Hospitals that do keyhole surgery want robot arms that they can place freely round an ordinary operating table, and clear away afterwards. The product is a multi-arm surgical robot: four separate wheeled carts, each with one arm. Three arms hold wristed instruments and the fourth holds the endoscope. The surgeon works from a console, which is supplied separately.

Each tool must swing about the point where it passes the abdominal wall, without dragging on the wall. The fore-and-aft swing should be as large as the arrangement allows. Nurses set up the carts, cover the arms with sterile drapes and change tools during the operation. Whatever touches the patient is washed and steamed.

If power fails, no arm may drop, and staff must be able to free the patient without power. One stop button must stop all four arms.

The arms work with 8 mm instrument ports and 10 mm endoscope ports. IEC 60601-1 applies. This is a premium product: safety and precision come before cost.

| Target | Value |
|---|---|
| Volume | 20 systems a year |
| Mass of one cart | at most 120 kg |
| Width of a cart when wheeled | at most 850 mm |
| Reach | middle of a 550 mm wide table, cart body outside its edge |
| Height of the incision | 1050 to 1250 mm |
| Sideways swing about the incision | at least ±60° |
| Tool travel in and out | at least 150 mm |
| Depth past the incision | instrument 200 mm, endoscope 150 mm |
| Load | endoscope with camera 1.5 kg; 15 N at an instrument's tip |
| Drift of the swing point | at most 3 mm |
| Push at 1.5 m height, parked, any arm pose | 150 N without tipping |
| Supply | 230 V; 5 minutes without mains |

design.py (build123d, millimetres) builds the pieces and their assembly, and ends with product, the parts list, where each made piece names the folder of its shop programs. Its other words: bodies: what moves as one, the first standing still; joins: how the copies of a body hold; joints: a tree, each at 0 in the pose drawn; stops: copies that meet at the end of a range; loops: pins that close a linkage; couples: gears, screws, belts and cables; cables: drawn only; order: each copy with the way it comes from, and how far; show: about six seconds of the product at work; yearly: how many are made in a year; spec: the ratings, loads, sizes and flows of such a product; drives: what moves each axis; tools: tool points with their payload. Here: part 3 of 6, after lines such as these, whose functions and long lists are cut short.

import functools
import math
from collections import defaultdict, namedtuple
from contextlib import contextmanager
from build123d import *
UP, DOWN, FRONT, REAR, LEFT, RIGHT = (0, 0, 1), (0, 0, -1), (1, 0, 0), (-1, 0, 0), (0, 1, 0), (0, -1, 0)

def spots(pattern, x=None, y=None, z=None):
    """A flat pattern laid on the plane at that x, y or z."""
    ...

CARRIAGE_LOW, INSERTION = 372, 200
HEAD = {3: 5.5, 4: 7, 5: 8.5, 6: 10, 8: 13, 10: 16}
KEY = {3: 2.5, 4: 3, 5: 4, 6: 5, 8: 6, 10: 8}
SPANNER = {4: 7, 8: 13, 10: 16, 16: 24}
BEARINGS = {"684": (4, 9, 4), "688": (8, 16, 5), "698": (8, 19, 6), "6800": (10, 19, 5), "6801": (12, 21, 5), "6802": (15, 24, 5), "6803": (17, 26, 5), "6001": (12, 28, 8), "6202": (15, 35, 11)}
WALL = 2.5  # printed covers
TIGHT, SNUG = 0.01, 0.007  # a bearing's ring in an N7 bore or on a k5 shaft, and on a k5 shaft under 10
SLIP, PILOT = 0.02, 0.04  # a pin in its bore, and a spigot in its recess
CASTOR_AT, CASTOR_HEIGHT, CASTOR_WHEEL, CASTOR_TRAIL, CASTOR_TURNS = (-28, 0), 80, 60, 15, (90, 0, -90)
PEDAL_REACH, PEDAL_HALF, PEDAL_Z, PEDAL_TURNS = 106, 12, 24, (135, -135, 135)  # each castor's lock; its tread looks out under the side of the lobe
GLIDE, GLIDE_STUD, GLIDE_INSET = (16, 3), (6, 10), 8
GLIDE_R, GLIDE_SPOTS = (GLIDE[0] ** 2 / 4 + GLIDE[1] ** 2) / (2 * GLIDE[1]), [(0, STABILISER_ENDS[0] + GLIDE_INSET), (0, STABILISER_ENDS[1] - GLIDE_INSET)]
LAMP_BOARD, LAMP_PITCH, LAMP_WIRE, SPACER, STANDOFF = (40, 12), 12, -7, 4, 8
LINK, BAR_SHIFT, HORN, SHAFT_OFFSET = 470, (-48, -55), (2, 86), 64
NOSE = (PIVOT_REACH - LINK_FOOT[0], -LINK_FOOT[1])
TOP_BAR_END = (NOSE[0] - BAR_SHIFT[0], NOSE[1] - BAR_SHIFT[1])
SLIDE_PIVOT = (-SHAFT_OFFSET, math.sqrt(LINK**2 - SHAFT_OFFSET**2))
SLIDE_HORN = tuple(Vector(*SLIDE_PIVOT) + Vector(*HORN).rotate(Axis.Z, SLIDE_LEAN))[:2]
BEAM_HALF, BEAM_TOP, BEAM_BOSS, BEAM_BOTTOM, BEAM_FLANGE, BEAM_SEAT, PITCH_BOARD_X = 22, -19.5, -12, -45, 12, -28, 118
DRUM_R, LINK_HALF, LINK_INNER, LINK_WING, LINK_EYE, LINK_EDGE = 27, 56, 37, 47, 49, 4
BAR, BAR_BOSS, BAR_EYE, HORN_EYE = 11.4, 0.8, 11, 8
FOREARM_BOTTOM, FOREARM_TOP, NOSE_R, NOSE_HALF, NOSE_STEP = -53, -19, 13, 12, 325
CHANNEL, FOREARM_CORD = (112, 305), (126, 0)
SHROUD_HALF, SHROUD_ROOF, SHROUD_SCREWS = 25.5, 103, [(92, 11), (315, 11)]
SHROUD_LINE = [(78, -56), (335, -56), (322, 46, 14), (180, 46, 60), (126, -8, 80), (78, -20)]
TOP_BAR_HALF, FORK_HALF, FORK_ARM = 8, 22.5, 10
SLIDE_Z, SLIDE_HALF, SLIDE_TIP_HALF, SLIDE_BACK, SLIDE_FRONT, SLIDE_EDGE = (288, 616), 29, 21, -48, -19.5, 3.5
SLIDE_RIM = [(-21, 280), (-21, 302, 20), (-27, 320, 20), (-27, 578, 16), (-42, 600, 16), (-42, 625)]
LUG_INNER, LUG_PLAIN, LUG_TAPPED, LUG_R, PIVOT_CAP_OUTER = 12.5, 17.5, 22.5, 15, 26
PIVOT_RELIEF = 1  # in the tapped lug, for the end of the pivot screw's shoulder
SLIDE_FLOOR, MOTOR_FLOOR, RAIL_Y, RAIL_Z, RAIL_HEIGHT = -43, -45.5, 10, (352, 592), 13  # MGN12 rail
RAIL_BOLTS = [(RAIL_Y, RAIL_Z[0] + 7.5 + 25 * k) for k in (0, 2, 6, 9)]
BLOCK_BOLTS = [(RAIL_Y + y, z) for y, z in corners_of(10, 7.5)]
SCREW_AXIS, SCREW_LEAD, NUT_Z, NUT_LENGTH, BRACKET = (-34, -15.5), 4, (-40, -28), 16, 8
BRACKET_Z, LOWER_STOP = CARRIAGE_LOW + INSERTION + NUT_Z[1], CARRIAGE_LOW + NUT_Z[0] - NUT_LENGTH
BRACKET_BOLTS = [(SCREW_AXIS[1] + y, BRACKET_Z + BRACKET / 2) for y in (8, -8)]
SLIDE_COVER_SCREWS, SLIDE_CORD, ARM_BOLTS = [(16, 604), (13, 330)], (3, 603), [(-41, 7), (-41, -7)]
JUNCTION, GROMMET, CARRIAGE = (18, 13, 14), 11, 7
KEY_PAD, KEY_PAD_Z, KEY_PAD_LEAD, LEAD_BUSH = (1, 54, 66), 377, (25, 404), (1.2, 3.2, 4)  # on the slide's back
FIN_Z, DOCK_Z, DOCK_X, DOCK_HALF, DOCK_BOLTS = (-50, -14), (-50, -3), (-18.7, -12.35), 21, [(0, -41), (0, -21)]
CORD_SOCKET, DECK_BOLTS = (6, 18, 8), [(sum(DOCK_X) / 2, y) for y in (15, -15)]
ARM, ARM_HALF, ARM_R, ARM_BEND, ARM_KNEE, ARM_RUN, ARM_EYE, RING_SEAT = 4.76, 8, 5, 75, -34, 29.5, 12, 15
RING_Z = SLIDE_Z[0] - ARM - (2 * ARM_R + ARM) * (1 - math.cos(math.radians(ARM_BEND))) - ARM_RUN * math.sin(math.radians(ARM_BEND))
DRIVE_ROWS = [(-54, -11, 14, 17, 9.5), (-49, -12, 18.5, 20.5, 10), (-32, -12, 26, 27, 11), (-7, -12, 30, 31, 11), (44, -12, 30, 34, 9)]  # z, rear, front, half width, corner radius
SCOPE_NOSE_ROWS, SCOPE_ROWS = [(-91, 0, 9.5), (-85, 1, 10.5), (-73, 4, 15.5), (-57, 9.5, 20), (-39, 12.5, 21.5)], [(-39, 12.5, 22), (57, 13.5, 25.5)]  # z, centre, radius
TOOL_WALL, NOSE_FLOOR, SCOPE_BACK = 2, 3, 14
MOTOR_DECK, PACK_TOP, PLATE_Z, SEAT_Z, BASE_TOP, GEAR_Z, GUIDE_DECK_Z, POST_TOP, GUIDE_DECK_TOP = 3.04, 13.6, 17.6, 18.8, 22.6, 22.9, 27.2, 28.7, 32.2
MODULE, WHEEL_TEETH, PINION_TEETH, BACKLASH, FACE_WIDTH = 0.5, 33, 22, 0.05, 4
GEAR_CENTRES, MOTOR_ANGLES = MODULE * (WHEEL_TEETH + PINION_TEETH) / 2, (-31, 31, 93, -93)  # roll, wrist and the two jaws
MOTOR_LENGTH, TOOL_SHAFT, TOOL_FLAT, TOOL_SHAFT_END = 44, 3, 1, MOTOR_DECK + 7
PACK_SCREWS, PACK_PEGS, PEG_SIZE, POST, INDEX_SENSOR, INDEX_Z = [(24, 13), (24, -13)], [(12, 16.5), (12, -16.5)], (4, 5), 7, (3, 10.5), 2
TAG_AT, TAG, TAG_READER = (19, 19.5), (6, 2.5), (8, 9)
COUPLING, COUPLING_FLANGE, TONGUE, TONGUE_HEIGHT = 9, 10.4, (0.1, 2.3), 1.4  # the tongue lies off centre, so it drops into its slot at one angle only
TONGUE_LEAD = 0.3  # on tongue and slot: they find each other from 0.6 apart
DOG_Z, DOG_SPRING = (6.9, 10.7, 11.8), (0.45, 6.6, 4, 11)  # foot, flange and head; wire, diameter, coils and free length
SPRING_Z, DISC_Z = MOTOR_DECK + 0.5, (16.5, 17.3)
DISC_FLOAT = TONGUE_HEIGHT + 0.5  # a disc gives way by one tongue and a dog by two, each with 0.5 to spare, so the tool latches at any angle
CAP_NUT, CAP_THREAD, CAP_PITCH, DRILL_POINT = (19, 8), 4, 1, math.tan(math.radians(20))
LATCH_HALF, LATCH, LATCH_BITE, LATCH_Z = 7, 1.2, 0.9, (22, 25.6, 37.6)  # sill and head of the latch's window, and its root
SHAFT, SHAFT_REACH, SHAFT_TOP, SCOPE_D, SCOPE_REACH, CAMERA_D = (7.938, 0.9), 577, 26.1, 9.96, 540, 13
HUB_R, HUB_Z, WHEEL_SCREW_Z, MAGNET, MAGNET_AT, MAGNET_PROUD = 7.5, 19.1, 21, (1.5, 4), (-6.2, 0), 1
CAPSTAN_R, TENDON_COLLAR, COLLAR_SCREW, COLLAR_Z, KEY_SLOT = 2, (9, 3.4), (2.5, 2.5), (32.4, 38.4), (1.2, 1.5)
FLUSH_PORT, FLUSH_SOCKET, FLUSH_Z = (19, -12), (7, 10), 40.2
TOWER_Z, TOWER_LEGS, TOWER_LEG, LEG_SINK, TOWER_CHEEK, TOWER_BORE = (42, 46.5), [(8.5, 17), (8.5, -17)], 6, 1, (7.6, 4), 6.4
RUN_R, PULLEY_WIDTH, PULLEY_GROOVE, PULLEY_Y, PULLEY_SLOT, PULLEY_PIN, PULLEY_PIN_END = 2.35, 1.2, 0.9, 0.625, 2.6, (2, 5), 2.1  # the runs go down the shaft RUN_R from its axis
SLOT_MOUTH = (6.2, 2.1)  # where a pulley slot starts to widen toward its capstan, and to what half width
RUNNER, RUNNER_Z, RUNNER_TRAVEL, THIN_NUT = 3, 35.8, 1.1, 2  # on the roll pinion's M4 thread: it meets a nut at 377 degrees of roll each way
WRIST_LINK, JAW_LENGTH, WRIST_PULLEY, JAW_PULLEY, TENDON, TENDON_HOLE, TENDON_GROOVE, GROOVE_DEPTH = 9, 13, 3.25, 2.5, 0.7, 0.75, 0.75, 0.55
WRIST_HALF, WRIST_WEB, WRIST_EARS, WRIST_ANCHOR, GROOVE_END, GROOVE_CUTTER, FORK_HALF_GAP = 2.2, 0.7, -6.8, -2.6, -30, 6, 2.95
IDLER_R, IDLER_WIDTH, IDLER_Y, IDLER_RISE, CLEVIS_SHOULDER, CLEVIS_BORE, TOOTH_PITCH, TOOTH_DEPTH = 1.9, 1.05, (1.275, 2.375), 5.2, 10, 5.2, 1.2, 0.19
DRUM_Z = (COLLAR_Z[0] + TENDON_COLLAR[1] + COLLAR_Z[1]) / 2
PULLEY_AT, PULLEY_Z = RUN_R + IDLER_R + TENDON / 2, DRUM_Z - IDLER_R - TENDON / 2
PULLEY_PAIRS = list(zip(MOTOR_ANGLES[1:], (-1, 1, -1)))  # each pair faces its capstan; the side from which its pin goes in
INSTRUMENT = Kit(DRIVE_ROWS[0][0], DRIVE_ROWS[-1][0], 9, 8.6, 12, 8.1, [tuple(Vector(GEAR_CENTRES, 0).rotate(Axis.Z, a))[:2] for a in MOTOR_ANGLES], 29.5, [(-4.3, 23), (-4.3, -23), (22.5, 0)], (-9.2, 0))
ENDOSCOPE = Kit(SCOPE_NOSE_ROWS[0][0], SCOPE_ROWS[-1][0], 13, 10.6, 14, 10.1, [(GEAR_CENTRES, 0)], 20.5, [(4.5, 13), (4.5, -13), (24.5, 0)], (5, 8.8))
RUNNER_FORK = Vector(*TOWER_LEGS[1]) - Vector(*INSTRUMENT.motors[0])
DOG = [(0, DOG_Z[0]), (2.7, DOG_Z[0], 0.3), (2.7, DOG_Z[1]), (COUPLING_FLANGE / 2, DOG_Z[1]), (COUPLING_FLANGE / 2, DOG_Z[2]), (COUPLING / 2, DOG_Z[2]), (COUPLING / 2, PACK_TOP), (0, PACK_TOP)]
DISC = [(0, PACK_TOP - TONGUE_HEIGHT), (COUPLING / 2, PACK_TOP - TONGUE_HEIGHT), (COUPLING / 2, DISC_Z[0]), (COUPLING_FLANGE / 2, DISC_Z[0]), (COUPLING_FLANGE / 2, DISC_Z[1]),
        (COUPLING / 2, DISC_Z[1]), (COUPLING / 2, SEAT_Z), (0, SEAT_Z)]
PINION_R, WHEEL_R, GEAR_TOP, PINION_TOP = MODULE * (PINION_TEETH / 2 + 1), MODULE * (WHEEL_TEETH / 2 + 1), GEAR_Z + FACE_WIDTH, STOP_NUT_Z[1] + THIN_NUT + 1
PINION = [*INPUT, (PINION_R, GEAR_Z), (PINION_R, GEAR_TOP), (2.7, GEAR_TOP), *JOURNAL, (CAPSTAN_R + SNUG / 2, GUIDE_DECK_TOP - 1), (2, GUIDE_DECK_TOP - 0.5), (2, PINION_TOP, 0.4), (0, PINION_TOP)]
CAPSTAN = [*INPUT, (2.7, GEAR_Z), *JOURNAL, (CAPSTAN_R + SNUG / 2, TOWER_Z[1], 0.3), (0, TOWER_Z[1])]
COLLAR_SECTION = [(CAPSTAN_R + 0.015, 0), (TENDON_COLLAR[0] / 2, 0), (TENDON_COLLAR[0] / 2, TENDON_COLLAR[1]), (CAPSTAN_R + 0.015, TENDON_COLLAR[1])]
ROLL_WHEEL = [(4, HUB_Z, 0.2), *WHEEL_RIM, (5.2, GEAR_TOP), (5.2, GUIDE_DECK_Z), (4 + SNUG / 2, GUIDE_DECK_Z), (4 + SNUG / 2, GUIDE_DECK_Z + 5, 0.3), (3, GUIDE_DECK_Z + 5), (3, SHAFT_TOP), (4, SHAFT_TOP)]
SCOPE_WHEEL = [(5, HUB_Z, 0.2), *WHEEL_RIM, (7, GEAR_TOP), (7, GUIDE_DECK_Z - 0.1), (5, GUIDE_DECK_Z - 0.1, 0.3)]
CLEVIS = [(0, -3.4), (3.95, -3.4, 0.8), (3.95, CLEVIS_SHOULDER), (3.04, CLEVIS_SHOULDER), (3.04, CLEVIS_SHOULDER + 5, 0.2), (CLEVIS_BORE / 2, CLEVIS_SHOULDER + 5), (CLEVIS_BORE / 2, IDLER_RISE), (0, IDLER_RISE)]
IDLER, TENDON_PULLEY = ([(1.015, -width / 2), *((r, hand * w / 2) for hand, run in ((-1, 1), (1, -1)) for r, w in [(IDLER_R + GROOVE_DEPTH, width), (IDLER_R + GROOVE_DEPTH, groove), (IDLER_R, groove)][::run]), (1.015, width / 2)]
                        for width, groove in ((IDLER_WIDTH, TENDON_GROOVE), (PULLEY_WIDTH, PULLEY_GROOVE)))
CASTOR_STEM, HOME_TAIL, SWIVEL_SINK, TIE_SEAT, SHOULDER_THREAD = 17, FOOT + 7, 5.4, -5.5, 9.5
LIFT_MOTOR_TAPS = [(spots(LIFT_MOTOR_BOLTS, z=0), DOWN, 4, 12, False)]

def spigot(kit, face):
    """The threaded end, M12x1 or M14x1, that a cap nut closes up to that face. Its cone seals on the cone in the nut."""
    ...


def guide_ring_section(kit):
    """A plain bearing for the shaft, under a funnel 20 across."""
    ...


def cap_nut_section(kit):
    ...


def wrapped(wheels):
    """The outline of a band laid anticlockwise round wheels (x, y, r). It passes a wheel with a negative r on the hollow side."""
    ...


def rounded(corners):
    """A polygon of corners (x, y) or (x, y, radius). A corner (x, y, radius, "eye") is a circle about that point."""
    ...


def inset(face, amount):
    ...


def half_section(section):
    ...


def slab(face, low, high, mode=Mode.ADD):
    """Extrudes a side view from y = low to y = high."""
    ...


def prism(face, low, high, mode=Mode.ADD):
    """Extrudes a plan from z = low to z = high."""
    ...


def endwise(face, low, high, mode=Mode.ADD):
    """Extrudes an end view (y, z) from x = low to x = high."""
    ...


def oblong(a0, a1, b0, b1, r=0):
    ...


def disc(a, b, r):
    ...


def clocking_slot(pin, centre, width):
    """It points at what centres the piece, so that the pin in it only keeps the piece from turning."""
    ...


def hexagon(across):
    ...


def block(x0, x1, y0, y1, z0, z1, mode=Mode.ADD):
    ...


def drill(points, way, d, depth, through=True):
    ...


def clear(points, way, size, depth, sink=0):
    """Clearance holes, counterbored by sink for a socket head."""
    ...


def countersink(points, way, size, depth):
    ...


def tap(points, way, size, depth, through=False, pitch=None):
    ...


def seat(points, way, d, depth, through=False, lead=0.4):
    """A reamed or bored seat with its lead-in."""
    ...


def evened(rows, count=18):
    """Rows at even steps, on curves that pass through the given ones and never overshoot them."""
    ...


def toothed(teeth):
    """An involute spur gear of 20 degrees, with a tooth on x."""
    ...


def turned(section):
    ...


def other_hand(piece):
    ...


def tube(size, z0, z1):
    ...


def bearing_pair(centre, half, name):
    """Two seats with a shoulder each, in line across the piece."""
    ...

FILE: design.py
# ---------------------------------------------------------------- forearm and top bar

def make_forearm():
    x, z = BAR_SHIFT
    with BuildPart() as part:
        slab(wrapped([(0, 0, DRUM_R), (-50, -4, -12), (x, z, DRUM_R), (4, FOREARM_BOTTOM - 24, -24), (NOSE_STEP + 5, FOREARM_BOTTOM + 40, 40), (*NOSE, NOSE_R), (NOSE[0] - 40, FOREARM_TOP + 60, -60), (108, FOREARM_TOP + 120, -120)]), -BEAM_HALF, BEAM_HALF)
        for hand in (1, -1):
            block(NOSE_STEP, NOSE[0] + 20, *sorted((hand * NOSE_HALF, hand * BEAM_HALF)), -70, 0, Mode.SUBTRACT)
        prism(oblong(*CHANNEL, 3 - BEAM_HALF, BEAM_HALF - 3, 7), FOREARM_BOTTOM + 3, 0, Mode.SUBTRACT)
        bearing_pair((0, 0), BEAM_HALF, "6001")
        bearing_pair(BAR_SHIFT, BEAM_HALF, "6800")
        bearing_pair(NOSE, NOSE_HALF, "698")
        drill([(*FOREARM_CORD, FOREARM_BOTTOM)], UP, 14, 3)
        tap([(x, hand * y, FOREARM_BOTTOM) for x, y in SHROUD_SCREWS for hand in (1, -1)], UP, 3, 7)
    return part.part


def shroud_dome(less=0):
    front = SHROUD_LINE[1][0]
    with BuildPart() as part:
        slab(inset(rounded([(60, SHROUD_LINE[0][1]), *SHROUD_LINE[1:-1], (60, SHROUD_LINE[-1][1] - 4.5)]), less), -10, SHROUD_HALF - less)
        fillet([e for e in part.faces().sort_by(Axis.Y)[-1].edges() if e.center().Z > -40 and e.center().X > 70], 9 - less)
    return part.part


@functools.cache
def make_forearm_cover_left():
    rear, front, bottom = SHROUD_LINE[0][0], SHROUD_LINE[1][0], SHROUD_LINE[0][1]
    with BuildPart() as part:
        add(shroud_dome())
        add(shroud_dome(WALL), mode=Mode.SUBTRACT)
        block(rear, front + 1, 0.1, SHROUD_HALF, bottom, 80, Mode.INTERSECT)
        block(0, 400, 0, BEAM_HALF + 0.4, FOREARM_BOTTOM, FOREARM_TOP + 0.6, Mode.SUBTRACT)
        block(0, SHROUD_ROOF, 0, BEAM_HALF + 0.4, FOREARM_TOP, 80, Mode.SUBTRACT)  # the roof ends square, at its full thickness
        block(0, 400, 0, NOSE_HALF + 1, FOREARM_TOP, 80, Mode.SUBTRACT)  # the top bar rises through this slot
        block(front - 26, 400, 0, SHROUD_HALF - WALL + 0.1, FOREARM_TOP, 80, Mode.SUBTRACT)
        for x, y in SHROUD_SCREWS:
            prism(disc(x, y, 6), bottom + 1, FOREARM_BOTTOM)
        countersink(spots(SHROUD_SCREWS, z=bottom), UP, 3, FOREARM_BOTTOM - bottom)
        drill([(*FOREARM_CORD, bottom)], UP, 16, 4)
    return part.part


def make_forearm_cover_right():
    return other_hand(make_forearm_cover_left())


def make_top_bar():
    x, z = TOP_BAR_END
    outer = [(-12, FORK_HALF), (48, FORK_HALF, 40), (104, TOP_BAR_HALF, 60), (x - 34, TOP_BAR_HALF, 20), (x - 16, NOSE_HALF, 20), (x + 12, NOSE_HALF)]
    with BuildPart() as part:
        slab(rounded([(0, 0, HORN_EYE, "eye"), (66, 29, 60), (126, 30, 80), (196, -5, 110), (x, z, HORN_EYE, "eye"), (198, 6, 99), (129, 41, 91), (63, 40, 71)]), -FORK_HALF, FORK_HALF)
        prism(rounded([*outer, *((p[0], -p[1], *p[2:]) for p in outer[::-1])]), -20, 60, Mode.INTERSECT)
        prism(wrapped([(-30, 0, FORK_HALF - FORK_ARM), (40, 0, FORK_HALF - FORK_ARM)]), -20, 60, Mode.SUBTRACT)
        tap([(0, FORK_HALF, 0)], RIGHT, 5, FORK_ARM, through=True)
        tap([(0, -FORK_HALF, 0)], LEFT, 5, FORK_ARM, through=True)
        seat([(x, NOSE_HALF, z)], RIGHT, 8, 2 * NOSE_HALF, through=True, lead=0.3)
    return part.part


# ---------------------------------------------------------------- slide

def slide_plan(less=0):
    low, high = SLIDE_Z
    return inset(rounded([(SLIDE_TIP_HALF, low, 8), (SLIDE_HALF, low + 34, 60), (SLIDE_HALF, high, 5), (-SLIDE_HALF, high, 5), (-SLIDE_HALF, low + 34, 60), (-SLIDE_TIP_HALF, low, 8)]), less)


def behind_rim(shift=0):
    """All that lies behind the parting of the slide's body and cover, seen from the side."""
    return rounded([*((p[0] + shift, *p[1:]) for p in SLIDE_RIM), (-100, SLIDE_RIM[-1][1]), (-100, SLIDE_RIM[0][1])])


def slide_room():
    inner, top = SLIDE_HALF - 2, SLIDE_Z[1] - 2
    return rounded([(inner - 2, LOWER_STOP, 3.5), (inner, LOWER_STOP + 12, 20), (inner, top, 3.5), (-inner, top, 3.5), (-inner, LOWER_STOP + 12, 20), (2 - inner, LOWER_STOP, 3.5)])


def make_slide_body():
    """The pivot's seat runs on into the tapped lug, so the screw's shoulder stays free and its head clamps lugs, shims, inner rings and sleeve together."""
    (x0, z0), (x1, z1) = SLIDE_PIVOT, SLIDE_HORN
    with BuildPart() as part:
        endwise(slide_plan(), SLIDE_BACK, 0)
        slab(behind_rim(), -SLIDE_HALF, SLIDE_HALF, Mode.INTERSECT)
        lug = wrapped([(x1, z1, 9), (SLIDE_BACK - 38, (z0 + z1) / 2 + 6, -24), (x0, z0, LUG_R), (SLIDE_BACK - 20, z0 - 42, -20), (SLIDE_BACK, z0 - 43, 0), (SLIDE_BACK + 2, z0 - 43, 0),
                       (SLIDE_BACK + 2, z1 + 20, 0), (SLIDE_BACK, z1 + 20, 0), (SLIDE_BACK - 8, z1 + 19, -8)])
        slab(lug, LUG_INNER, LUG_TAPPED)
        slab(lug, -LUG_PLAIN, -LUG_INNER)
        endwise(slide_room(), SLIDE_FLOOR, 0, Mode.SUBTRACT)
        endwise(oblong(2 - SLIDE_HALF, -3.5, LOWER_STOP + 14, SLIDE_Z[1] - 2, 3.5), MOTOR_FLOOR, 0, Mode.SUBTRACT)
        tap(spots(RAIL_BOLTS, x=SLIDE_FLOOR), REAR, 3, SLIDE_FLOOR - SLIDE_BACK, through=True)
        countersink(spots(BRACKET_BOLTS, x=SLIDE_BACK), FRONT, 3, MOTOR_FLOOR - SLIDE_BACK)
        countersink(spots(SLIDE_COVER_SCREWS, x=SLIDE_BACK), FRONT, 3, SLIDE_FLOOR - SLIDE_BACK)
        drill(spots([SLIDE_CORD], x=SLIDE_BACK), FRONT, GROMMET, SLIDE_FLOOR - SLIDE_BACK)
        drill(spots([KEY_PAD_LEAD], x=SLIDE_BACK), FRONT, 3, SLIDE_FLOOR - SLIDE_BACK)
        tap(spots(ARM_BOLTS, z=SLIDE_Z[0]), UP, 3, 8.5)
        seat([(x0, -LUG_PLAIN, z0)], LEFT, 8 + SLIP, LUG_PLAIN + LUG_INNER + PIVOT_RELIEF, lead=0.3)
        seat([(x1, -LUG_PLAIN, z1)], LEFT, 6 + SLIP, LUG_PLAIN - LUG_INNER, through=True, lead=0.3)
        for (x, z), thread in ((SLIDE_PIVOT, 6), (SLIDE_HORN, 5)):
            tap([(x, LUG_TAPPED, z)], RIGHT, thread, LUG_TAPPED - LUG_INNER, through=True)
    return part.part


def pivot_cap(lug_face):
    """Covers an end of the screw on which the slide swings."""
    height = PIVOT_CAP_OUTER - lug_face
    with BuildPart() as part:
        prism(disc(0, 0, LUG_R - 0.5), 0, height)
        fillet(part.edges().group_by(Axis.Z)[-1], 2)
        prism(disc(0, 0, HEAD[8] / 2 + 0.2), 0, height - WALL, Mode.SUBTRACT)
    return part.part


def make_pivot_cap_left():
    return pivot_cap(LUG_TAPPED)


def make_pivot_cap_right():
    return pivot_cap(LUG_PLAIN)


def make_slide_edge():
    with BuildPart() as part:
        endwise(slide_plan(-0.4), SLIDE_BACK, 0)
        endwise(slide_plan(2), SLIDE_BACK, 0, Mode.SUBTRACT)
        slab(behind_rim(SLIDE_EDGE), -40, 40, Mode.INTERSECT)
        slab(behind_rim(), -40, 40, Mode.SUBTRACT)
    return part.part


def slide_crown(less=0):
    front = SLIDE_FRONT - less
    return rounded([(front + 4, 280), (front + 4, 302, 20), (front, 318, 20), (front, SLIDE_Z[1] - less, 5 - less), (-60, SLIDE_Z[1] - less), (-60, 280)])


def make_slide_cover():
    with BuildPart() as room:
        endwise(slide_plan(2), SLIDE_BACK, 0)
        slab(slide_crown(1.8), -40, 40, Mode.INTERSECT)
    with BuildPart() as part:
        endwise(slide_plan(), SLIDE_BACK, 0)
        slab(slide_crown(-0.01), -40, 40, Mode.INTERSECT)
        add(room.part, mode=Mode.SUBTRACT)
        slab(behind_rim(SLIDE_EDGE), -40, 40, Mode.SUBTRACT)
        for y, z in SLIDE_COVER_SCREWS:
            endwise(disc(y, z, 4.5), SLIDE_FLOOR, SLIDE_FRONT - 1)
        drill(spots(SLIDE_COVER_SCREWS, x=SLIDE_FLOOR), FRONT, 4, 7, through=False)
        endwise(oblong(-11, 11, CARRIAGE_LOW - 44, SLIDE_Z[1] - 20, 6), SLIDE_FRONT - 0.7, 0, Mode.SUBTRACT)
        endwise(oblong(-3.8, 3.8, CARRIAGE_LOW + FIN_Z[0] - 2, SLIDE_Z[1] - 23, 1.5), -30, 0, Mode.SUBTRACT)
    return part.part


def make_carriage():
    back, (x, y) = SLIDE_FLOOR + RAIL_HEIGHT, SCREW_AXIS
    with BuildPart() as part:
        endwise(rounded([(-3, FIN_Z[0]), (7, FIN_Z[0], 2), (7, -26, 6), (RAIL_Y + 13.5, -13, 4), (RAIL_Y + 13.5, 13, 2), (-3.5, 13), (-3.5, NUT_Z[1], 2), (y - 9, NUT_Z[1]), (y - 9, NUT_Z[0]), (-3, NUT_Z[0], 2)]), back, back + CARRIAGE)
        block(x - 8.5, back, y - 9, y + 9, *NUT_Z)
        block(back + CARRIAGE, DOCK_X[0], -3, 3, *FIN_Z)
        tap([(x, y, NUT_Z[0])], UP, 12, NUT_Z[1] - NUT_Z[0], through=True, pitch=1)
        countersink(spots(BLOCK_BOLTS, x=back + CARRIAGE), REAR, 3, CARRIAGE)
        tap(spots(DOCK_BOLTS, x=DOCK_X[0]), REAR, 3, DOCK_X[0] - back, through=True)
    return part.part


def make_motor_bracket():
    x, y = SCREW_AXIS
    with BuildPart() as part:
        block(MOTOR_FLOOR, x + 10, y - 11, y + 11, BRACKET_Z, BRACKET_Z + BRACKET)
        tap([(x, y, BRACKET_Z + BRACKET)], DOWN, 12, BRACKET, through=True, pitch=1)
        tap(spots(BRACKET_BOLTS, x=MOTOR_FLOOR), FRONT, 3, 6.5)
    return part.part


def make_dock():
    """Carries the motor deck on its top edge, and the flat cable's socket in its notch."""
    (back, front), (low, high), (_, wide, deep) = DOCK_X, DOCK_Z, CORD_SOCKET
    with BuildPart() as part:
        endwise(rounded([(-DOCK_HALF, low, 5), (DOCK_HALF, low, 5), (DOCK_HALF, high), (-DOCK_HALF, high)]), back, front)
        block(back, front, -wide / 2 - 0.1, wide / 2 + 0.1, high - deep - 0.2, high, Mode.SUBTRACT)
        countersink(spots(DOCK_BOLTS, x=front), REAR, 3, front - back)
        tap(spots(DECK_BOLTS, z=high), DOWN, 3, 7)
    return part.part


def arm_side():
    """The trocar arm's strip from the side: foot, slant, and the tab that holds the guide ring."""
    top, rise = SLIDE_Z[0], math.radians(ARM_BEND)
    knee = ARM_KNEE + (2 * ARM_R + ARM) * math.sin(rise) + ARM_RUN * math.cos(rise)
    upper, lower = (ARM_KNEE, top - ARM - ARM_R), (knee, RING_Z + ARM + ARM_R)
    return wrapped([(SLIDE_BACK, top, 0), (SLIDE_BACK, top - ARM, 0), (*upper, -ARM_R), (*lower, ARM_R + ARM), (ARM_EYE + 2, RING_Z, 0), (ARM_EYE + 2, RING_Z + ARM, 0), (*lower, -ARM_R), (*upper, ARM_R + ARM)])


def arm_plan():
    return rounded([(SLIDE_BACK, -12, 2), (ARM_KNEE - 4, -12), (ARM_KNEE - 1, -ARM_HALF), (-ARM_EYE, -ARM_HALF), (0, 0, ARM_EYE, "eye"), (-ARM_EYE, ARM_HALF), (ARM_KNEE - 1, ARM_HALF), (ARM_KNEE - 4, 12), (SLIDE_BACK, 12, 2)])


def make_trocar_arm():
    with BuildPart() as part:
        slab(arm_side(), -12, 12)
        prism(arm_plan(), RING_Z, SLIDE_Z[0], Mode.INTERSECT)
        clear(spots(ARM_BOLTS, z=SLIDE_Z[0]), DOWN, 3, ARM)
        seat([(0, 0, RING_Z + ARM)], DOWN, RING_SEAT, ARM, through=True)
    return part.part


def make_guide_ring():
    """Is steamed, and slips into the arm through holes in the drape, whose edges its flange and a cap nut clamp. It keeps shaft and trocar over 8 mm of creepage from the earthed arm."""
    return turned(guide_ring_section(INSTRUMENT))


def make_scope_guide_ring():
    return turned(guide_ring_section(ENDOSCOPE))

def cap_nut(kit):
    """Is steamed, and screwed on by hand from the sterile side. It covers the end that has passed through the unsterile arm, clamps the drape's cuff, and is the mouth that the shaft leaves by."""
    with BuildPart() as part:
        revolve(half_section(cap_nut_section(kit)), Axis.Z)
        tap([(0, 0, 0)], DOWN, kit.sleeve, CAP_THREAD, pitch=CAP_PITCH)
    return part.part


def make_cap_nut():
    return cap_nut(INSTRUMENT)


def make_scope_cap_nut():
    return cap_nut(ENDOSCOPE)


# ---------------------------------------------------------------- motor pack, on the carriage

def drive_section(row, less=0):
    _, rear, front, half, r = row
    return oblong(rear + less, front - less, less - half, half - less, max(r - less, 1))


def scope_section(row, less=0):
    return disc(row[1], 0, row[2] - less)


def lofted(section, rows, less=0):
    return Solid.make_loft([(Plane.XY.offset(row[0]) * section(row, less)).outer_wire() for row in rows])


def storey(kit, low, high, less=0):
    """What lies between two heights of the one smooth body that motor pack, adapter and tool make."""
    body = lofted(drive_section, evened(DRIVE_ROWS, 12), less) if kit is INSTRUMENT else lofted(scope_section, SCOPE_ROWS, less)
    return body & Solid.make_box(200, 200, high - low, Plane((-100, -100, low)))


def sleeve_room(kit):
    """The radius of the adapter's way through the pack."""
    return kit.sleeve / 2 + 0.3


def nose_hole(kit):
    """The adapter's sleeve is led through it, and takes its cap nut below."""
    r, floor = sleeve_room(kit), kit.nose + NOSE_FLOOR
    revolve(half_section([(0, kit.nose), (r, kit.nose), (r, floor - 1.5), (r + 0.8, floor), (0, floor)]), Axis.Z, mode=Mode.SUBTRACT)


def motor_housing(kit, low, floor):
    """Slides up over the motors, and over their leads by its notch."""
    with BuildPart() as part:
        add(storey(kit, low, 0))
        if kit is ENDOSCOPE:
            block(DOCK_X[1] + 0.35, 0, -SCOPE_BACK, SCOPE_BACK, low, 0)
        add(storey(kit, floor, 1, TOOL_WALL), mode=Mode.SUBTRACT)
        for x, y in PACK_SCREWS:
            add(Solid.make_cone(2, 5.5, 22, Plane((x + 1, y, -22))) & storey(kit, -23, 1, 0.8))
        drill(spots(PACK_SCREWS, z=0), DOWN, 4, 7, through=False)
        block(DOCK_X[1], -4, -7, 7, -CORD_SOCKET[2] - 0.2, 0, Mode.SUBTRACT)
        if kit is INSTRUMENT:
            nose_hole(kit)
    return part.part


def make_drive_housing():
    return motor_housing(INSTRUMENT, INSTRUMENT.nose, INSTRUMENT.nose + NOSE_FLOOR)


def make_scope_housing():
    return motor_housing(ENDOSCOPE, SCOPE_ROWS[0][0], SCOPE_ROWS[0][0] - 1)


def make_scope_nose():
    (low, _, _), *rows, (top, *last) = SCOPE_NOSE_ROWS
    with BuildPart() as part:
        add(lofted(scope_section, SCOPE_NOSE_ROWS))
        prism(scope_section(SCOPE_ROWS[0], TOOL_WALL + 0.2), top, top + 3)
        add(lofted(scope_section, [*rows, (top - 2, last[0], last[1] - 1.6), (top + 4, last[0], last[1] - 1.6)], TOOL_WALL), mode=Mode.SUBTRACT)
        prism(disc(0, 0, sleeve_room(ENDOSCOPE)), low, top, Mode.SUBTRACT)  # room for the adapter's sleeve
        block(-SCOPE_BACK, 0, -10, 10, top, top + 4, Mode.SUBTRACT)
    return part.part


def deck_plan(kit):
    back, front = DOCK_X[0], PACK_SCREWS[0][0] + 3.6
    if kit is INSTRUMENT:
        return oblong(back, front, -DOCK_HALF, DOCK_HALF, 2)
    half = [(back, -DOCK_HALF, 2), (DOCK_X[1], -DOCK_HALF, 2), (DOCK_X[1], 2 - SCOPE_BACK, 1.5), (2, 2 - SCOPE_BACK, 20), (front, -PACK_SCREWS[0][1] - 4.3, 3.6)]
    return rounded([*half, *((x, -y, r) for x, y, r in half[::-1])])


def motor_deck(kit):
    """Its screws on the dock have play, by which it is lined up on a ground rod through the guide ring."""
    with BuildPart() as part:
        prism(deck_plan(kit), 0, MOTOR_DECK)
        prism(disc(0, 0, sleeve_room(kit)), 0, MOTOR_DECK, Mode.SUBTRACT)
        tap(spots(kit.motors, z=MOTOR_DECK), DOWN, 8, MOTOR_DECK, through=True, pitch=0.75)
        clear(spots(PACK_SCREWS + DECK_BOLTS, z=MOTOR_DECK), DOWN, 3, MOTOR_DECK)
        drill(spots([kit.index], z=MOTOR_DECK), DOWN, INDEX_SENSOR[0] + 0.4, MOTOR_DECK)
    return part.part


def make_motor_deck():
    return motor_deck(INSTRUMENT)


def make_scope_deck():
    return motor_deck(ENDOSCOPE)


def motor_cover(kit):
    """Its lips keep the dogs on their shafts when no adapter is on."""
    with BuildPart() as part:
        add(storey(kit, 0, PACK_TOP))
        if kit is ENDOSCOPE:
            block(DOCK_X[1] + 0.35, 0, -SCOPE_BACK, SCOPE_BACK, 0, PACK_TOP)
        prism(inset(deck_plan(kit), -0.25), 0, MOTOR_DECK, Mode.SUBTRACT)
        drill([(0, 0, PACK_TOP)], DOWN, 2 * sleeve_room(kit), PACK_TOP)
        drill(spots(kit.motors, z=0), UP, COUPLING_FLANGE + 0.6, DOG_Z[2] + 0.3)
        seat(spots(kit.motors, z=PACK_TOP), DOWN, COUPLING + 0.5, PACK_TOP, through=True)
        drill(spots([kit.index], z=0), UP, INDEX_SENSOR[0] + 0.2, INDEX_Z + INDEX_SENSOR[1] + 0.1)
        if kit is INSTRUMENT:
            drill(spots([TAG_AT], z=0), UP, TAG_READER[0] + 0.2, MOTOR_DECK + TAG_READER[1] + 0.2)
        drill(spots(PACK_PEGS[:1], z=PACK_TOP), DOWN, PEG_SIZE[0] + 0.3, PACK_TOP)
        prism(clocking_slot(PACK_PEGS[1], PACK_PEGS[0], PEG_SIZE[0] + 0.3), 0, PACK_TOP, Mode.SUBTRACT)
        countersink(spots(PACK_SCREWS, z=PACK_TOP), DOWN, 3, PACK_TOP)
    return part.part


def make_motor_cover():
    return motor_cover(INSTRUMENT)


def make_scope_motor_cover():
    return motor_cover(ENDOSCOPE)


def coupling_slot(top):
    """Seen along it, with the lead-in on both edges."""
    (a, b), floor = TONGUE, top - TONGUE_HEIGHT - 0.1
    return rounded([(a - TONGUE_LEAD, top), (a, top - TONGUE_LEAD), (a, floor), (b, floor), (b, top - TONGUE_LEAD), (b + TONGUE_LEAD, top)])


def coupling_tongue(root):
    tip = root - TONGUE_HEIGHT
    for flank, hand in ((TONGUE[0] + SLIP, -1), (TONGUE[1] - SLIP, 1)):
        endwise(rounded([(hand * COUPLING, root), (flank, root), (flank, tip + TONGUE_LEAD), (flank - hand * TONGUE_LEAD, tip), (hand * COUPLING, tip)]), -COUPLING, COUPLING, Mode.SUBTRACT)


def flatted_bore():
    return disc(0, 0, TOOL_SHAFT / 2 + 0.02).cut(oblong(TOOL_FLAT + 0.02, 2, -2, 2)).face()


def make_drive_dog():
    """Slides on the motor's flatted shaft. Its spring lifts it onto the disc's tongue as the motor turns."""
    with BuildPart() as part:
        revolve(half_section(DOG), Axis.Z)
        endwise(coupling_slot(PACK_TOP), -COUPLING, COUPLING, Mode.SUBTRACT)
        prism(flatted_bore(), DOG_Z[0], PACK_TOP, Mode.SUBTRACT)
    return part.part


def make_dog_spring():
    wire, outside, *_ = DOG_SPRING
    return tube((outside, wire), 0, DOG_Z[1] - SPRING_Z)


# ---------------------------------------------------------------- sterile adapter; the drape that is sealed to its rim is left out

def across_latch(kit, hand, corners, half, mode=Mode.ADD):
    """Extrudes corners (outward from the ear's inner face, z) through the width of a latch."""
    endwise(rounded([(hand * (kit.latch + out), z) for out, z in corners]), kit.middle - half, kit.middle + half, mode)


def beside_latch(kit, hand, inner, half, low, high):
    """The room from that far outside the ear's inner face, outward."""
    y = sorted((hand * (kit.latch + inner), hand * 50))
    return Solid.make_box(2 * half, y[1] - y[0], high - low, Plane((kit.middle - half, y[0], low)))


def sleeve_section(kit):
    return [*spigot(kit, kit.nose), (kit.sleeve / 2, PACK_TOP), (kit.bore / 2, PACK_TOP)]


def adapter(kit):
    """Its sleeve is one closed wall through the motor pack, and a cap nut under the nose draws it down. Two tapered ears find the tool and hold it."""
    sill, head, _ = LATCH_Z
    with BuildPart() as ears:
        slab(rounded([(kit.middle + hand * half, z) for hand, run in ((1, 1), (-1, -1)) for half, z in [(LATCH_HALF - 0.2, PLATE_Z), (LATCH_HALF - 0.2, SEAT_Z + 2), (LATCH_HALF - 3, head + 0.5)][::run]]), -50, 50)
        add(storey(kit, PLATE_Z - 1, head + 1), mode=Mode.INTERSECT)
        block(-50, 50, -kit.latch, kit.latch, PLATE_Z, head + 1, Mode.SUBTRACT)
    with BuildPart() as part:
        add(storey(kit, PACK_TOP, PLATE_Z))
        add(ears.part)
        for hand in (1, -1):
            across_latch(kit, hand, [(0, sill + 0.1), (0, head - 0.1), (-0.3 - LATCH_BITE, sill + 0.9), (-0.3 - LATCH_BITE, sill + 0.1)], 3.1)
        revolve(half_section(sleeve_section(kit)), Axis.Z)
        revolve(half_section([(0, PACK_TOP), (kit.bore / 2, PACK_TOP), (7.2, PLATE_Z), (0, PLATE_Z)]), Axis.Z, mode=Mode.SUBTRACT)
        for x, y in PACK_PEGS:
            add(Pos(x, y) * Solid.revolve(half_section([(0, PACK_TOP), (0, PACK_TOP - PEG_SIZE[1]), (PEG_SIZE[0] / 2, PACK_TOP - PEG_SIZE[1], 1.4), (PEG_SIZE[0] / 2, PACK_TOP)]), 360, Axis.Z))
        drill(spots(kit.motors, z=PLATE_Z), DOWN, COUPLING_FLANGE + 0.6, PLATE_Z - DISC_Z[0] + DISC_FLOAT)
        drill(spots(kit.motors, z=PLATE_Z), DOWN, COUPLING + 0.5, PLATE_Z - PACK_TOP)
    return part.part


def make_sterile_adapter():
    return adapter(INSTRUMENT)


def make_scope_adapter():
    return adapter(ENDOSCOPE)


def adapter_plate(kit):
    """Shuts the discs in, and is the mouth of the funnel."""
    with BuildPart() as part:
        add(storey(kit, PLATE_Z, SEAT_Z))
        add([beside_latch(kit, hand, -0.5 - LATCH_BITE, LATCH_HALF, PLATE_Z, SEAT_Z) for hand in (1, -1)], mode=Mode.SUBTRACT)
        revolve(half_section([(0, PLATE_Z), (7.2, PLATE_Z), (8.1, SEAT_Z), (0, SEAT_Z)]), Axis.Z, mode=Mode.SUBTRACT)
        seat(spots(kit.motors, z=SEAT_Z), DOWN, COUPLING + 0.5, SEAT_Z - PLATE_Z, through=True, lead=TONGUE_LEAD)
    return part.part


def make_adapter_plate():
    return adapter_plate(INSTRUMENT)


def make_scope_adapter_plate():
    return adapter_plate(ENDOSCOPE)


def make_adapter_disc():
    """Its tongue lies across its slot, so it takes up what the axes of motor and tool are apart."""
    with BuildPart() as part:
        revolve(half_section(DISC), Axis.Z)
        coupling_tongue(PACK_TOP)
        slab(coupling_slot(SEAT_Z), -COUPLING, COUPLING, Mode.SUBTRACT)
    return part.part


# ---------------------------------------------------------------- instrument and endoscope: no motor; the glue, and the coat that seals the printed pieces, are epoxies that bear steam

def tool_base(kit, plan):
    with BuildPart() as part:
        prism(plan, SEAT_Z, BASE_TOP)
        for x, y in kit.posts:
            prism(disc(x, y, (POST - PILOT) / 2), BASE_TOP, POST_TOP)
        drill([(0, 0, SEAT_Z)], UP, 2 * HUB_R + 0.5, BASE_TOP - SEAT_Z)
        seat(spots(kit.motors[:1], z=BASE_TOP), DOWN, COUPLING, BASE_TOP - SEAT_Z, through=True, lead=0)
        countersink(spots(kit.posts, z=SEAT_Z), UP, 3, POST_TOP - SEAT_Z)
        if kit is INSTRUMENT:
            drill(spots(kit.motors[1:], z=BASE_TOP), DOWN, COUPLING + 0.5, BASE_TOP - SEAT_Z)  # the capstans don't touch it
            seat(spots([TAG_AT], z=BASE_TOP), DOWN, TAG[0] + 0.1, TAG[1], lead=0)
    return part.part


def make_instrument_base():
    return tool_base(INSTRUMENT, oblong(-9.7, 27.7, -26.6, 26.6, 5))


def make_scope_base():
    return tool_base(ENDOSCOPE, (disc(ENDOSCOPE.middle, 0, 21.7) & oblong(-20, 40, -17.4, 17.4)).face())


def post_seats(kit):
    seat(spots(kit.posts, z=GUIDE_DECK_Z), UP, POST, POST_TOP - GUIDE_DECK_Z, lead=0)
    clear(spots(kit.posts, z=GUIDE_DECK_Z), UP, 3, GUIDE_DECK_TOP - GUIDE_DECK_Z)


def make_guide_deck():
    """All five bearing seats are cut in one clamping, and so set the gears' mesh."""
    (left, right, front), thick = INSTRUMENT.posts, GUIDE_DECK_TOP - GUIDE_DECK_Z
    with BuildPart() as part:
        prism(wrapped([(*left, 4.8), (0, 0, 9.6), (*right, 4.8), (*TOWER_LEGS[1], 5), (*front, 5.2), (*TOWER_LEGS[0], 5)]), GUIDE_DECK_Z, GUIDE_DECK_TOP)
        seat([(0, 0, GUIDE_DECK_Z)], UP, BEARINGS["688"][1] - TIGHT, thick, through=True, lead=0.3)
        seat(spots(INSTRUMENT.motors, z=GUIDE_DECK_Z), UP, BEARINGS["684"][1] - TIGHT, BEARINGS["684"][2], lead=0.3)
        drill(spots(INSTRUMENT.motors, z=GUIDE_DECK_Z), UP, 7.5, thick)
        post_seats(INSTRUMENT)
        seat(spots(TOWER_LEGS, z=GUIDE_DECK_TOP), DOWN, TOWER_LEG, LEG_SINK, lead=0)
        tap(spots(TOWER_LEGS, z=GUIDE_DECK_Z), UP, 3, thick - LEG_SINK, through=True)
    return part.part


def beside_pulleys(turn, along, across, z=0):
    return tuple(Vector(along, across, z).rotate(Axis.Z, turn))


def make_pulley_tower():
    """Its roof holds each capstan's upper bearing, and its core the six pulleys. The core stands on the shaft bearing's outer ring, so the tendons' pull stays within it."""
    (roll, wrist, jaw, second), (left, right), (low, high), (reach, half) = INSTRUMENT.motors, TOWER_LEGS, TOWER_Z, TOWER_CHEEK
    _, outside, width = BEARINGS["684"]
    boss = outside / 2 + 1.1
    with BuildPart() as part:
        prism(wrapped([(*wrist, boss), (*left, 4.2), (*jaw, boss), (*second, boss), (*right, 4.2), (*roll, -5)]), low, high)
        prism(rounded([beside_pulleys(turn, reach, hand * half)[:2] for turn, _ in PULLEY_PAIRS for hand in (-1, 1)]), GUIDE_DECK_TOP, low)
        for x, y in TOWER_LEGS:
            prism(disc(x, y, (TOWER_LEG - PILOT) / 2), GUIDE_DECK_TOP - LEG_SINK, low)
        wall = lambda hand: [(0, hand * PULLEY_SLOT / 2), (SLOT_MOUTH[0], hand * PULLEY_SLOT / 2), (reach + 1, hand * SLOT_MOUTH[1])][::-hand]
        for turn, _ in PULLEY_PAIRS:
            prism(Rot(0, 0, turn) * rounded([*wall(-1), *wall(1)]), GUIDE_DECK_TOP, DRUM_Z + 0.7, Mode.SUBTRACT)
        flat = rounded([(reach + 1, -half), (PULLEY_AT - 2.4, -half, 2.8), (PULLEY_AT - 6.5, -half - 6), (reach + 1, -half - 6)])
        prism(Rot(0, 0, MOTOR_ANGLES[1]) * flat, GUIDE_DECK_TOP, DRUM_Z + 0.7, Mode.SUBTRACT)  # the drill for the wrist pulleys' pin starts square on it
        seat([(0, 0, GUIDE_DECK_TOP)], UP, 13, 0.3, lead=0)  # clears the inner ring
        drill([(0, 0, high)], DOWN, TOWER_BORE, high - GUIDE_DECK_TOP)
        seat(spots((wrist, jaw, second), z=high), DOWN, outside - TIGHT, width, lead=0.3)
        drill(spots((wrist, jaw, second), z=high), DOWN, 7.5, high - low)
        countersink(spots(TOWER_LEGS, z=high), DOWN, 3, high - GUIDE_DECK_TOP + LEG_SINK)
        for turn, hand in PULLEY_PAIRS:
            start = half + 0.3
            seat([beside_pulleys(turn, PULLEY_AT, hand * start, PULLEY_Z)], beside_pulleys(turn, 0, -hand), PULLEY_PIN[0] - SLIP, start + PULLEY_PIN_END, lead=0)
            floor = Plane(beside_pulleys(turn, PULLEY_AT, -hand * PULLEY_PIN_END, PULLEY_Z), z_dir=beside_pulleys(turn, 0, -hand))
            point = half_section([(0, 0), ((PULLEY_PIN[0] - SLIP) / 2, 0), ((PULLEY_PIN[0] - SLIP) / 2, 0.3), (0, 0.9)])  # the drill runs on past the pin
            add(floor * Solid.revolve(point, 360, Axis.Z), mode=Mode.SUBTRACT)
        drill([(reach + 1.5, 0, FLUSH_Z)], REAR, 2.5, reach)  # for the flush tube
    return part.part


def make_tendon_pulley():
    """Turns one run from its capstan down into the shaft."""
    return turned(TENDON_PULLEY)


def make_roll_stop():
    """A runner on the pinion's thread, kept from turning by a leg of the tower. It ends the roll, so the tendons can't be wound up and the index magnet is met in a known turn."""
    reach, gap = RUNNER_FORK.length, TOWER_LEG / 2 + 0.1
    with BuildPart() as part:
        prism(wrapped([(0, 0, 3.8), (reach - 3, -gap, 1.5), (reach, -gap, 1.5), (reach, gap, 1.5), (reach - 3, gap, 1.5)]), 0, RUNNER)
        prism(wrapped([(reach, 0, gap), (reach + 3, 0, gap)]), 0, RUNNER, Mode.SUBTRACT)
        tap([(0, 0, RUNNER)], DOWN, 4, RUNNER, through=True)
    return part.part


def make_scope_bridge():
    """Is the plain bearing of laparoscope and pinion."""
    left, right, front = ENDOSCOPE.posts
    with BuildPart() as part:
        prism(wrapped([(*left, 4.6), (0, 0, 8), (*right, 4.6), (*front, 4.6)]), GUIDE_DECK_Z, GUIDE_DECK_TOP)
        seat([(0, 0, GUIDE_DECK_Z)], UP, 10, GUIDE_DECK_TOP - GUIDE_DECK_Z, through=True, lead=0.3)
        seat(spots(ENDOSCOPE.motors, z=GUIDE_DECK_Z), UP, 6, 0.3, lead=0)
        seat(spots(ENDOSCOPE.motors, z=GUIDE_DECK_Z), UP, 2 * CAPSTAN_R + 0.1, GUIDE_DECK_TOP - GUIDE_DECK_Z, through=True, lead=0)
        post_seats(ENDOSCOPE)
    return part.part


def tool_case(kit):
    """A tongue on each side drops over the lug of the adapter's ear, and takes the thrust along its length. Finger and thumb on the pads free the tool, with or without power."""
    sill, head, root = LATCH_Z
    inner, outer = -0.3 - LATCH, -0.3
    with BuildPart() as part:
        add(storey(kit, SEAT_Z, kit.top + 1))
        add(storey(kit, SEAT_Z - 1, kit.top + 1, TOOL_WALL), mode=Mode.SUBTRACT)
        for hand in (1, -1):
            add(beside_latch(kit, hand, inner, LATCH_HALF, SEAT_Z, root), mode=Mode.SUBTRACT)
            add(beside_latch(kit, hand, inner, LATCH_HALF + 2, root, root + 1.8) & storey(kit, root - 1, root + 3, 0.8))
            add(beside_latch(kit, hand, outer, LATCH_HALF - 1, head + 2, head + 6) & storey(kit, head, root))
            across_latch(kit, hand, [(inner, SEAT_Z + 0.4), (outer - 0.5, SEAT_Z + 0.4), (outer, SEAT_Z + 1.4), (outer, root), (inner, root)], LATCH_HALF - 1)
            across_latch(kit, hand, [(inner, sill), (outer, sill), (outer, head), (inner, head)], 3.4, Mode.SUBTRACT)
        for x, y in kit.posts:
            wall = Vector(x, y) + Vector(x - kit.middle, y).normalized() * 14
            add(Solid.extrude(Plane.XY.offset(GUIDE_DECK_TOP) * wrapped([(x, y, 4), (wall.X, wall.Y, 3)]), (0, 0, root + 1.8 - GUIDE_DECK_TOP)) & storey(kit, SEAT_Z, root + 3, 0.8))
            prism(disc(x, y, 3.8), GUIDE_DECK_TOP, GUIDE_DECK_TOP + 6.2)
        drill(spots(kit.posts, z=GUIDE_DECK_TOP), UP, 4, 8)
    return part.part


def make_instrument_case():
    return tool_case(INSTRUMENT)


def make_scope_case():
    return tool_case(ENDOSCOPE)


def rim(outline, z):
    """A tool's top rim: it plugs into the case and frames the lid."""
    with BuildPart() as part:
        prism(outline(-0.4), z, z + 4.5)
        fillet(part.edges().group_by(Axis.Z)[-1], 1.5)
        prism(outline(2.4), z - 1.5, z)
        prism(outline(4.2), z - 2, z + 5, Mode.SUBTRACT)
        prism(outline(3), z + 3, z + 5, Mode.SUBTRACT)
    return part.part


def make_drive_rim():
    return rim(functools.partial(drive_section, DRIVE_ROWS[-1]), INSTRUMENT.top)


def make_scope_rim():
    return rim(functools.partial(scope_section, SCOPE_ROWS[-1]), ENDOSCOPE.top)


def make_drive_lid():
    (x, y), top = FLUSH_PORT, INSTRUMENT.top + 4.5
    with BuildPart() as part:
        prism(drive_section(DRIVE_ROWS[-1], 3.2), top - 1.5, top)
        prism(disc(x, y, FLUSH_SOCKET[0] / 2 + 1.3), top - 4, top)
        drill([(x, y, top)], DOWN, FLUSH_SOCKET[0] + 0.1, 4)  # for the flush socket
        drill(spots(INSTRUMENT.motors[2:], z=top), DOWN, 2 * CAPSTAN_R + 0.5, 1.5)  # for the key that opens the jaws
    return part.part


def make_scope_lid():
    top = ENDOSCOPE.top + 4.5
    with BuildPart() as part:
        prism(scope_section(SCOPE_ROWS[-1], 3.2), top - 1.5, top)
        drill([(0, 0, top)], DOWN, CAMERA_D + 0.6, 1.5)  # for the laparoscope's socket
    return part.part


def gear(section, teeth):
    with BuildPart() as part:
        revolve(half_section(section), Axis.Z)
        prism(disc(0, 0, 12).cut(toothed(teeth)).face(), GEAR_Z, GEAR_TOP, Mode.SUBTRACT)
    return part.part


def make_roll_pinion():
    with BuildPart() as part:
        add(gear(PINION, PINION_TEETH))
        coupling_tongue(SEAT_Z)
    return part.part


def make_capstan():
    """Runs between two ball bearings. A flat key, put through the lid into its slot, opens a jaw without power."""
    wide, deep = KEY_SLOT
    with BuildPart() as part:
        revolve(half_section(CAPSTAN), Axis.Z)
        coupling_tongue(SEAT_Z)
        block(-COUPLING, COUPLING, -wide / 2, wide / 2, TOWER_Z[1] - deep, TOWER_Z[1], Mode.SUBTRACT)
    return part.part


def make_tendon_collar():
    """Holds one end of a tendon. It is turned on the capstan until the tendon is taut, and locked."""
    d, height = TENDON_COLLAR
    with BuildPart() as part:
        revolve(half_section(COLLAR_SECTION), Axis.Z)
        tap([(d / 2, 0, height / 2)], REAR, COLLAR_SCREW[0], d / 2 - CAPSTAN_R + 0.5, through=True)
        drill([(-CAPSTAN_R - 0.9, 0, height)], DOWN, TENDON_HOLE, height)
    return part.part


def roll_gear(section):
    """Its teeth are hardened, like the pinion's. The magnet in its hub marks the shaft's zero, and stands proud so that the steel doesn't shunt its field."""
    with BuildPart() as part:
        add(gear(section, WHEEL_TEETH))
        tap([(HUB_R, 0, WHEEL_SCREW_Z)], REAR, 2, HUB_R - section[0][0] + 0.3, through=True)
        drill(spots([MAGNET_AT], z=HUB_Z), UP, MAGNET[0] + 0.05, MAGNET[1] - MAGNET_PROUD, through=False)
    return part.part


def make_roll_wheel():
    return roll_gear(ROLL_WHEEL)


def make_scope_wheel():
    return roll_gear(SCOPE_WHEEL)


def make_instrument_shaft():
    """Hard-drawn tube: 15 N at the tip, at full depth, stresses it to 220 MPa, under a third of what it springs back from."""
    return tube(SHAFT, CLEVIS_SHOULDER - SHAFT_REACH, SHAFT_TOP)


def make_shaft_clevis():
    with BuildPart() as part:
        revolve(half_section(CLEVIS), Axis.Z)
        block(-5, 5, -FORK_HALF_GAP, FORK_HALF_GAP, -5, CLEVIS_SHOULDER - 1, Mode.SUBTRACT)
        seat([(0, 4, z) for z in (0, IDLER_RISE)], RIGHT, 1.98, 8, through=True, lead=0)
    return part.part


def make_idler():
    """Each run of a jaw's tendon passes two of them in an S, the lower one on the wrist's axis. The two runs pass on opposite sides, so the wrist pays out to one what it takes from the other."""
    return turned(IDLER)


def groove_path():
    """Where the middle of the cutter starts and ends as it cuts the wrist pulley's groove."""
    return [tuple(Vector(WRIST_PULLEY + GROOVE_CUTTER / 2, 0).rotate(Axis.Z, a))[:2] for a in (GROOVE_END, 180 - GROOVE_END)]


def wrist_blank():
    end = -WRIST_LINK - 2.3
    leg = lambda hand: [(hand * 1.7, end, 0), (hand * 2.2, end, 0), (hand * 3, end + 0.8, 0), (hand * 3, WRIST_EARS + 0.4, 0), (hand * 4.6, -4.6, -2.2)][::hand]
    with BuildPart() as part:
        slab(wrapped([(0, 0, WRIST_PULLEY + GROOVE_DEPTH), *leg(-1), (-0.2, WRIST_EARS - 0.5, -1.5), (0.2, WRIST_EARS - 0.5, -1.5), *leg(1)]), -WRIST_HALF, WRIST_HALF)
        for hand in (1, -1):
            block(-5, 5, *sorted((hand * WRIST_WEB, hand * WRIST_HALF)), WRIST_EARS, 5, Mode.SUBTRACT)
    return part.part

def make_wrist_clevis():
    """Its tongue is the grooved pulley of the wrist's tendon, and runs between the idlers."""
    ends, r = groove_path(), GROOVE_CUTTER / 2
    with BuildPart() as part:
        add(wrist_blank())
        slab(rounded([(0, 0), ends[0], (8, 8), (-8, 8), ends[1]]).cut(disc(0, 0, WRIST_PULLEY)).face(), -TENDON_GROOVE / 2, TENDON_GROOVE / 2, Mode.SUBTRACT)
        for x, z in ends:
            slab(disc(x, z, r), -TENDON_GROOVE / 2, TENDON_GROOVE / 2, Mode.SUBTRACT)
        for hand in (1, -1):
            drill([(hand * 3, 0, WRIST_ANCHOR)], (-hand, 0, 0), TENDON_HOLE, 3)
        seat([(0, WRIST_WEB, 0)], RIGHT, 2.03, 2 * WRIST_WEB, through=True, lead=0)
        seat([(3, 0, -WRIST_LINK)], REAR, 1.98, 6, through=True, lead=0)
    return part.part


def make_jaw():
    """Its hub is the tendon's pulley, with a flange, and half as thick as its blade. The blade is serrated."""
    with BuildPart() as part:
        endwise(wrapped([(0, 0, JAW_PULLEY), (-1.45, -4.1, -1.5), (0.05, -JAW_LENGTH, 0), (0.55, 0.5 - JAW_LENGTH, 0.5)]), -1.6, 1.6)
        for k in range(6):
            endwise(disc(0.05 + TOOTH_DEPTH - 0.95, (k + 0.7) * TOOTH_PITCH - JAW_LENGTH, 0.95), -1.6, 1.6, Mode.SUBTRACT)
        endwise(oblong(-5, 5, -4.6, 5), -1.6, 0.05, Mode.SUBTRACT)
        endwise(disc(0, 0, JAW_PULLEY + 0.6), 0.05, 0.45)
        drill([(0.9, 2.3, -3.2)], RIGHT, TENDON_HOLE, 3.2)
        seat([(1.6, 0, 0)], REAR, 2.03, 1.55, through=True, lead=0)
    return part.part


# ---------------------------------------------------------------- standard parts

def socket(af, top, depth):
    prism(hexagon(af), top - depth, top, Mode.SUBTRACT)


def socket_screw(head, size, length, key, depth):
    with BuildPart() as part:
        revolve(half_section([(0, -length), (size / 2, -length, 0.1 * size), *head]), Axis.Z)
        socket(key, head[-1][1], depth)
    return part.part


def make_cap_screw(size=4, length=12):  # ISO 4762
    return socket_screw([(size / 2, 0), (HEAD[size] / 2, 0), (HEAD[size] / 2, size, 0.08 * size), (0, size)], size, length, KEY[size], 0.55 * size)


def make_countersunk_screw(size=4, length=12):  # ISO 10642
    return socket_screw([(size / 2, -0.62 * size), (1.12 * size, 0), (0, 0)], size, length, KEY[size] - 0.5 - 0.5 * (size > 4), 0.44 * size)


def make_button_screw(size=3, length=6):  # ISO 7380
    return socket_screw([(size / 2, 0), (0.95 * size, 0), (0.95 * size, 0.1 * size), (0.72 * size, 0.38 * size), (0.4 * size, 0.55 * size), (0, 0.55 * size)], size, length, KEY[size] - 0.5, 0.33 * size)


def make_set_screw(size=3, length=5):  # ISO 4026
    return socket_screw([(size / 2, 0), (0, 0)], size, length, 0.6 * size - 0.3, 0.4 * length)


def make_tapping_screw(size=2.2, length=9.5):
    r, high = 0.95 * size, 0.83 * size
    with BuildPart() as part:
        revolve(half_section([(0, -length), (0.1 * size, -length), (size / 2, 0.8 * size - length), (size / 2, 0), (r, 0), (r, high, 0.3 * size), (0, high)]), Axis.Z)
        for a, b in ((0.45 * size, 0.1 * size), (0.1 * size, 0.45 * size)):
            block(-a, a, -b, b, high / 2, high, Mode.SUBTRACT)
    return part.part


def make_shoulder_screw(d=6, length=12, thread=5, head=4.5):
    return socket_screw([(thread / 2, -length), (d / 2 - 0.015, -length), (d / 2 - 0.015, 0), (HEAD[d] / 2, 0), (HEAD[d] / 2, head, 0.4), (0, head)], thread, length + SHOULDER_THREAD, d / 2, 2.4)


def make_nut(size=8, height=6.8):  # ISO 4032, and thin ISO 4035
    af = SPANNER[size]
    with BuildPart() as part:
        prism(hexagon(af), 0, height)
        revolve(half_section([(size / 2, 0), (af * 0.6, 0, af * 0.1), (af * 0.6, height, af * 0.1), (size / 2, height)]), Axis.Z, mode=Mode.INTERSECT)
    return part.part


def make_dowel(d=2, length=6):  # ISO 2338, or ISO 8734 where it is hardened
    return turned([(0, 0), (d / 2, 0, d / 10), (d / 2, length, d / 10), (0, length)])


def make_sleeve(inside=3.2, outside=6, length=SPACER, start=0):
    return tube((outside, (outside - inside) / 2), start, start + length)


def make_inner_ring(name="688"):
    inside, outside, width = BEARINGS[name]
    return make_sleeve(inside, inside + 0.32 * (outside - inside), width)


def make_outer_ring(name="688"):
    inside, outside, width = BEARINGS[name]
    seal, land = inside / 2 + 0.16 * (outside - inside) + 0.1, outside / 2 - 0.16 * (outside - inside)
    return turned([(seal, 0.3), (land, 0.3), (land, 0), (outside / 2, 0), (outside / 2, width), (land, width), (land, width - 0.3), (seal, width - 0.3)])


# ---------------------------------------------------------------- bought units

def unit(section, tapped=(), *holes):
    """A round unit with its tapped holes, and its clearance holes as (points, way, size, depth, sink)."""
    with BuildPart() as part:
        revolve(half_section(section), Axis.Z)
        for spec in tapped:
            tap(*spec)
        for spec in holes:
            clear(*spec)
    return part.part


def hoop(inside, outside, low, high):
    return [(inside, low), (outside, low), (outside, high), (inside, high)]


def make_castor_stem():  # the lock's pedal is drawn in one with it
    swing, tread = CASTOR_TRAIL + CASTOR_WHEEL / 2 + 7, PEDAL_Z - CASTOR_HEIGHT
    with BuildPart() as part:
        revolve(half_section([(0, -12), (24, -12, 2), (24, 0, 1), (6, 0), (6, CASTOR_STEM, 1), (0, CASTOR_STEM)]), Axis.Z)
        slab(rounded([(20, -3), (swing + 4, -3, 8), (swing + 4, tread + 4, 4), (PEDAL_REACH, tread + 4, 1.5), (PEDAL_REACH, tread, 1.5), (swing, tread, 8), (swing, -7, 4), (20, -7)]), -PEDAL_HALF, PEDAL_HALF)
    return part.part


def make_castor_fork():  # the wheels are drawn in one with it
    axle, r = CASTOR_WHEEL / 2 - CASTOR_HEIGHT, CASTOR_WHEEL / 2
    with BuildPart() as part:
        for hand in (1, -1):
            slab(disc(-CASTOR_TRAIL, axle, r), *sorted((7 * hand, 19 * hand)))
        fillet(part.edges().filter_by(GeomType.CIRCLE), 3)
        slab(wrapped([(-CASTOR_TRAIL, axle, r - 5), (16, -18, 0), (-30, -18, 0)]), -7, 7)
        revolve(half_section(hoop(0, 23, -18, -12.1)), Axis.Z)
    return part.part


def make_glide():
    high, (size, length) = GLIDE[1], GLIDE_STUD
    with BuildPart() as part:
        with Locations((0, 0, high - GLIDE_R)):
            Sphere(GLIDE_R)
        split(bisect_by=Plane.XY)
        revolve(half_section([(0, -length), (size / 2, -length, 0.5), (size / 2, 0), (0, 0)]), Axis.Z)
    return part.part


def make_lift_motor():
    return unit([(0, -112), (28.5, -112, 2), (28.5, 0, 0.5), (4.1, 0), (4.1, -10), (0, -10)], LIFT_MOTOR_TAPS)


def make_lift_motor_shaft():
    with BuildPart() as part:
        revolve(half_section([(0, -9.9), (4, -9.9), (4, 20, 0.5), (0, 20)]), Axis.Z)
        block(3, 5, -4, 4, 3, 20, Mode.SUBTRACT)
    return part.part
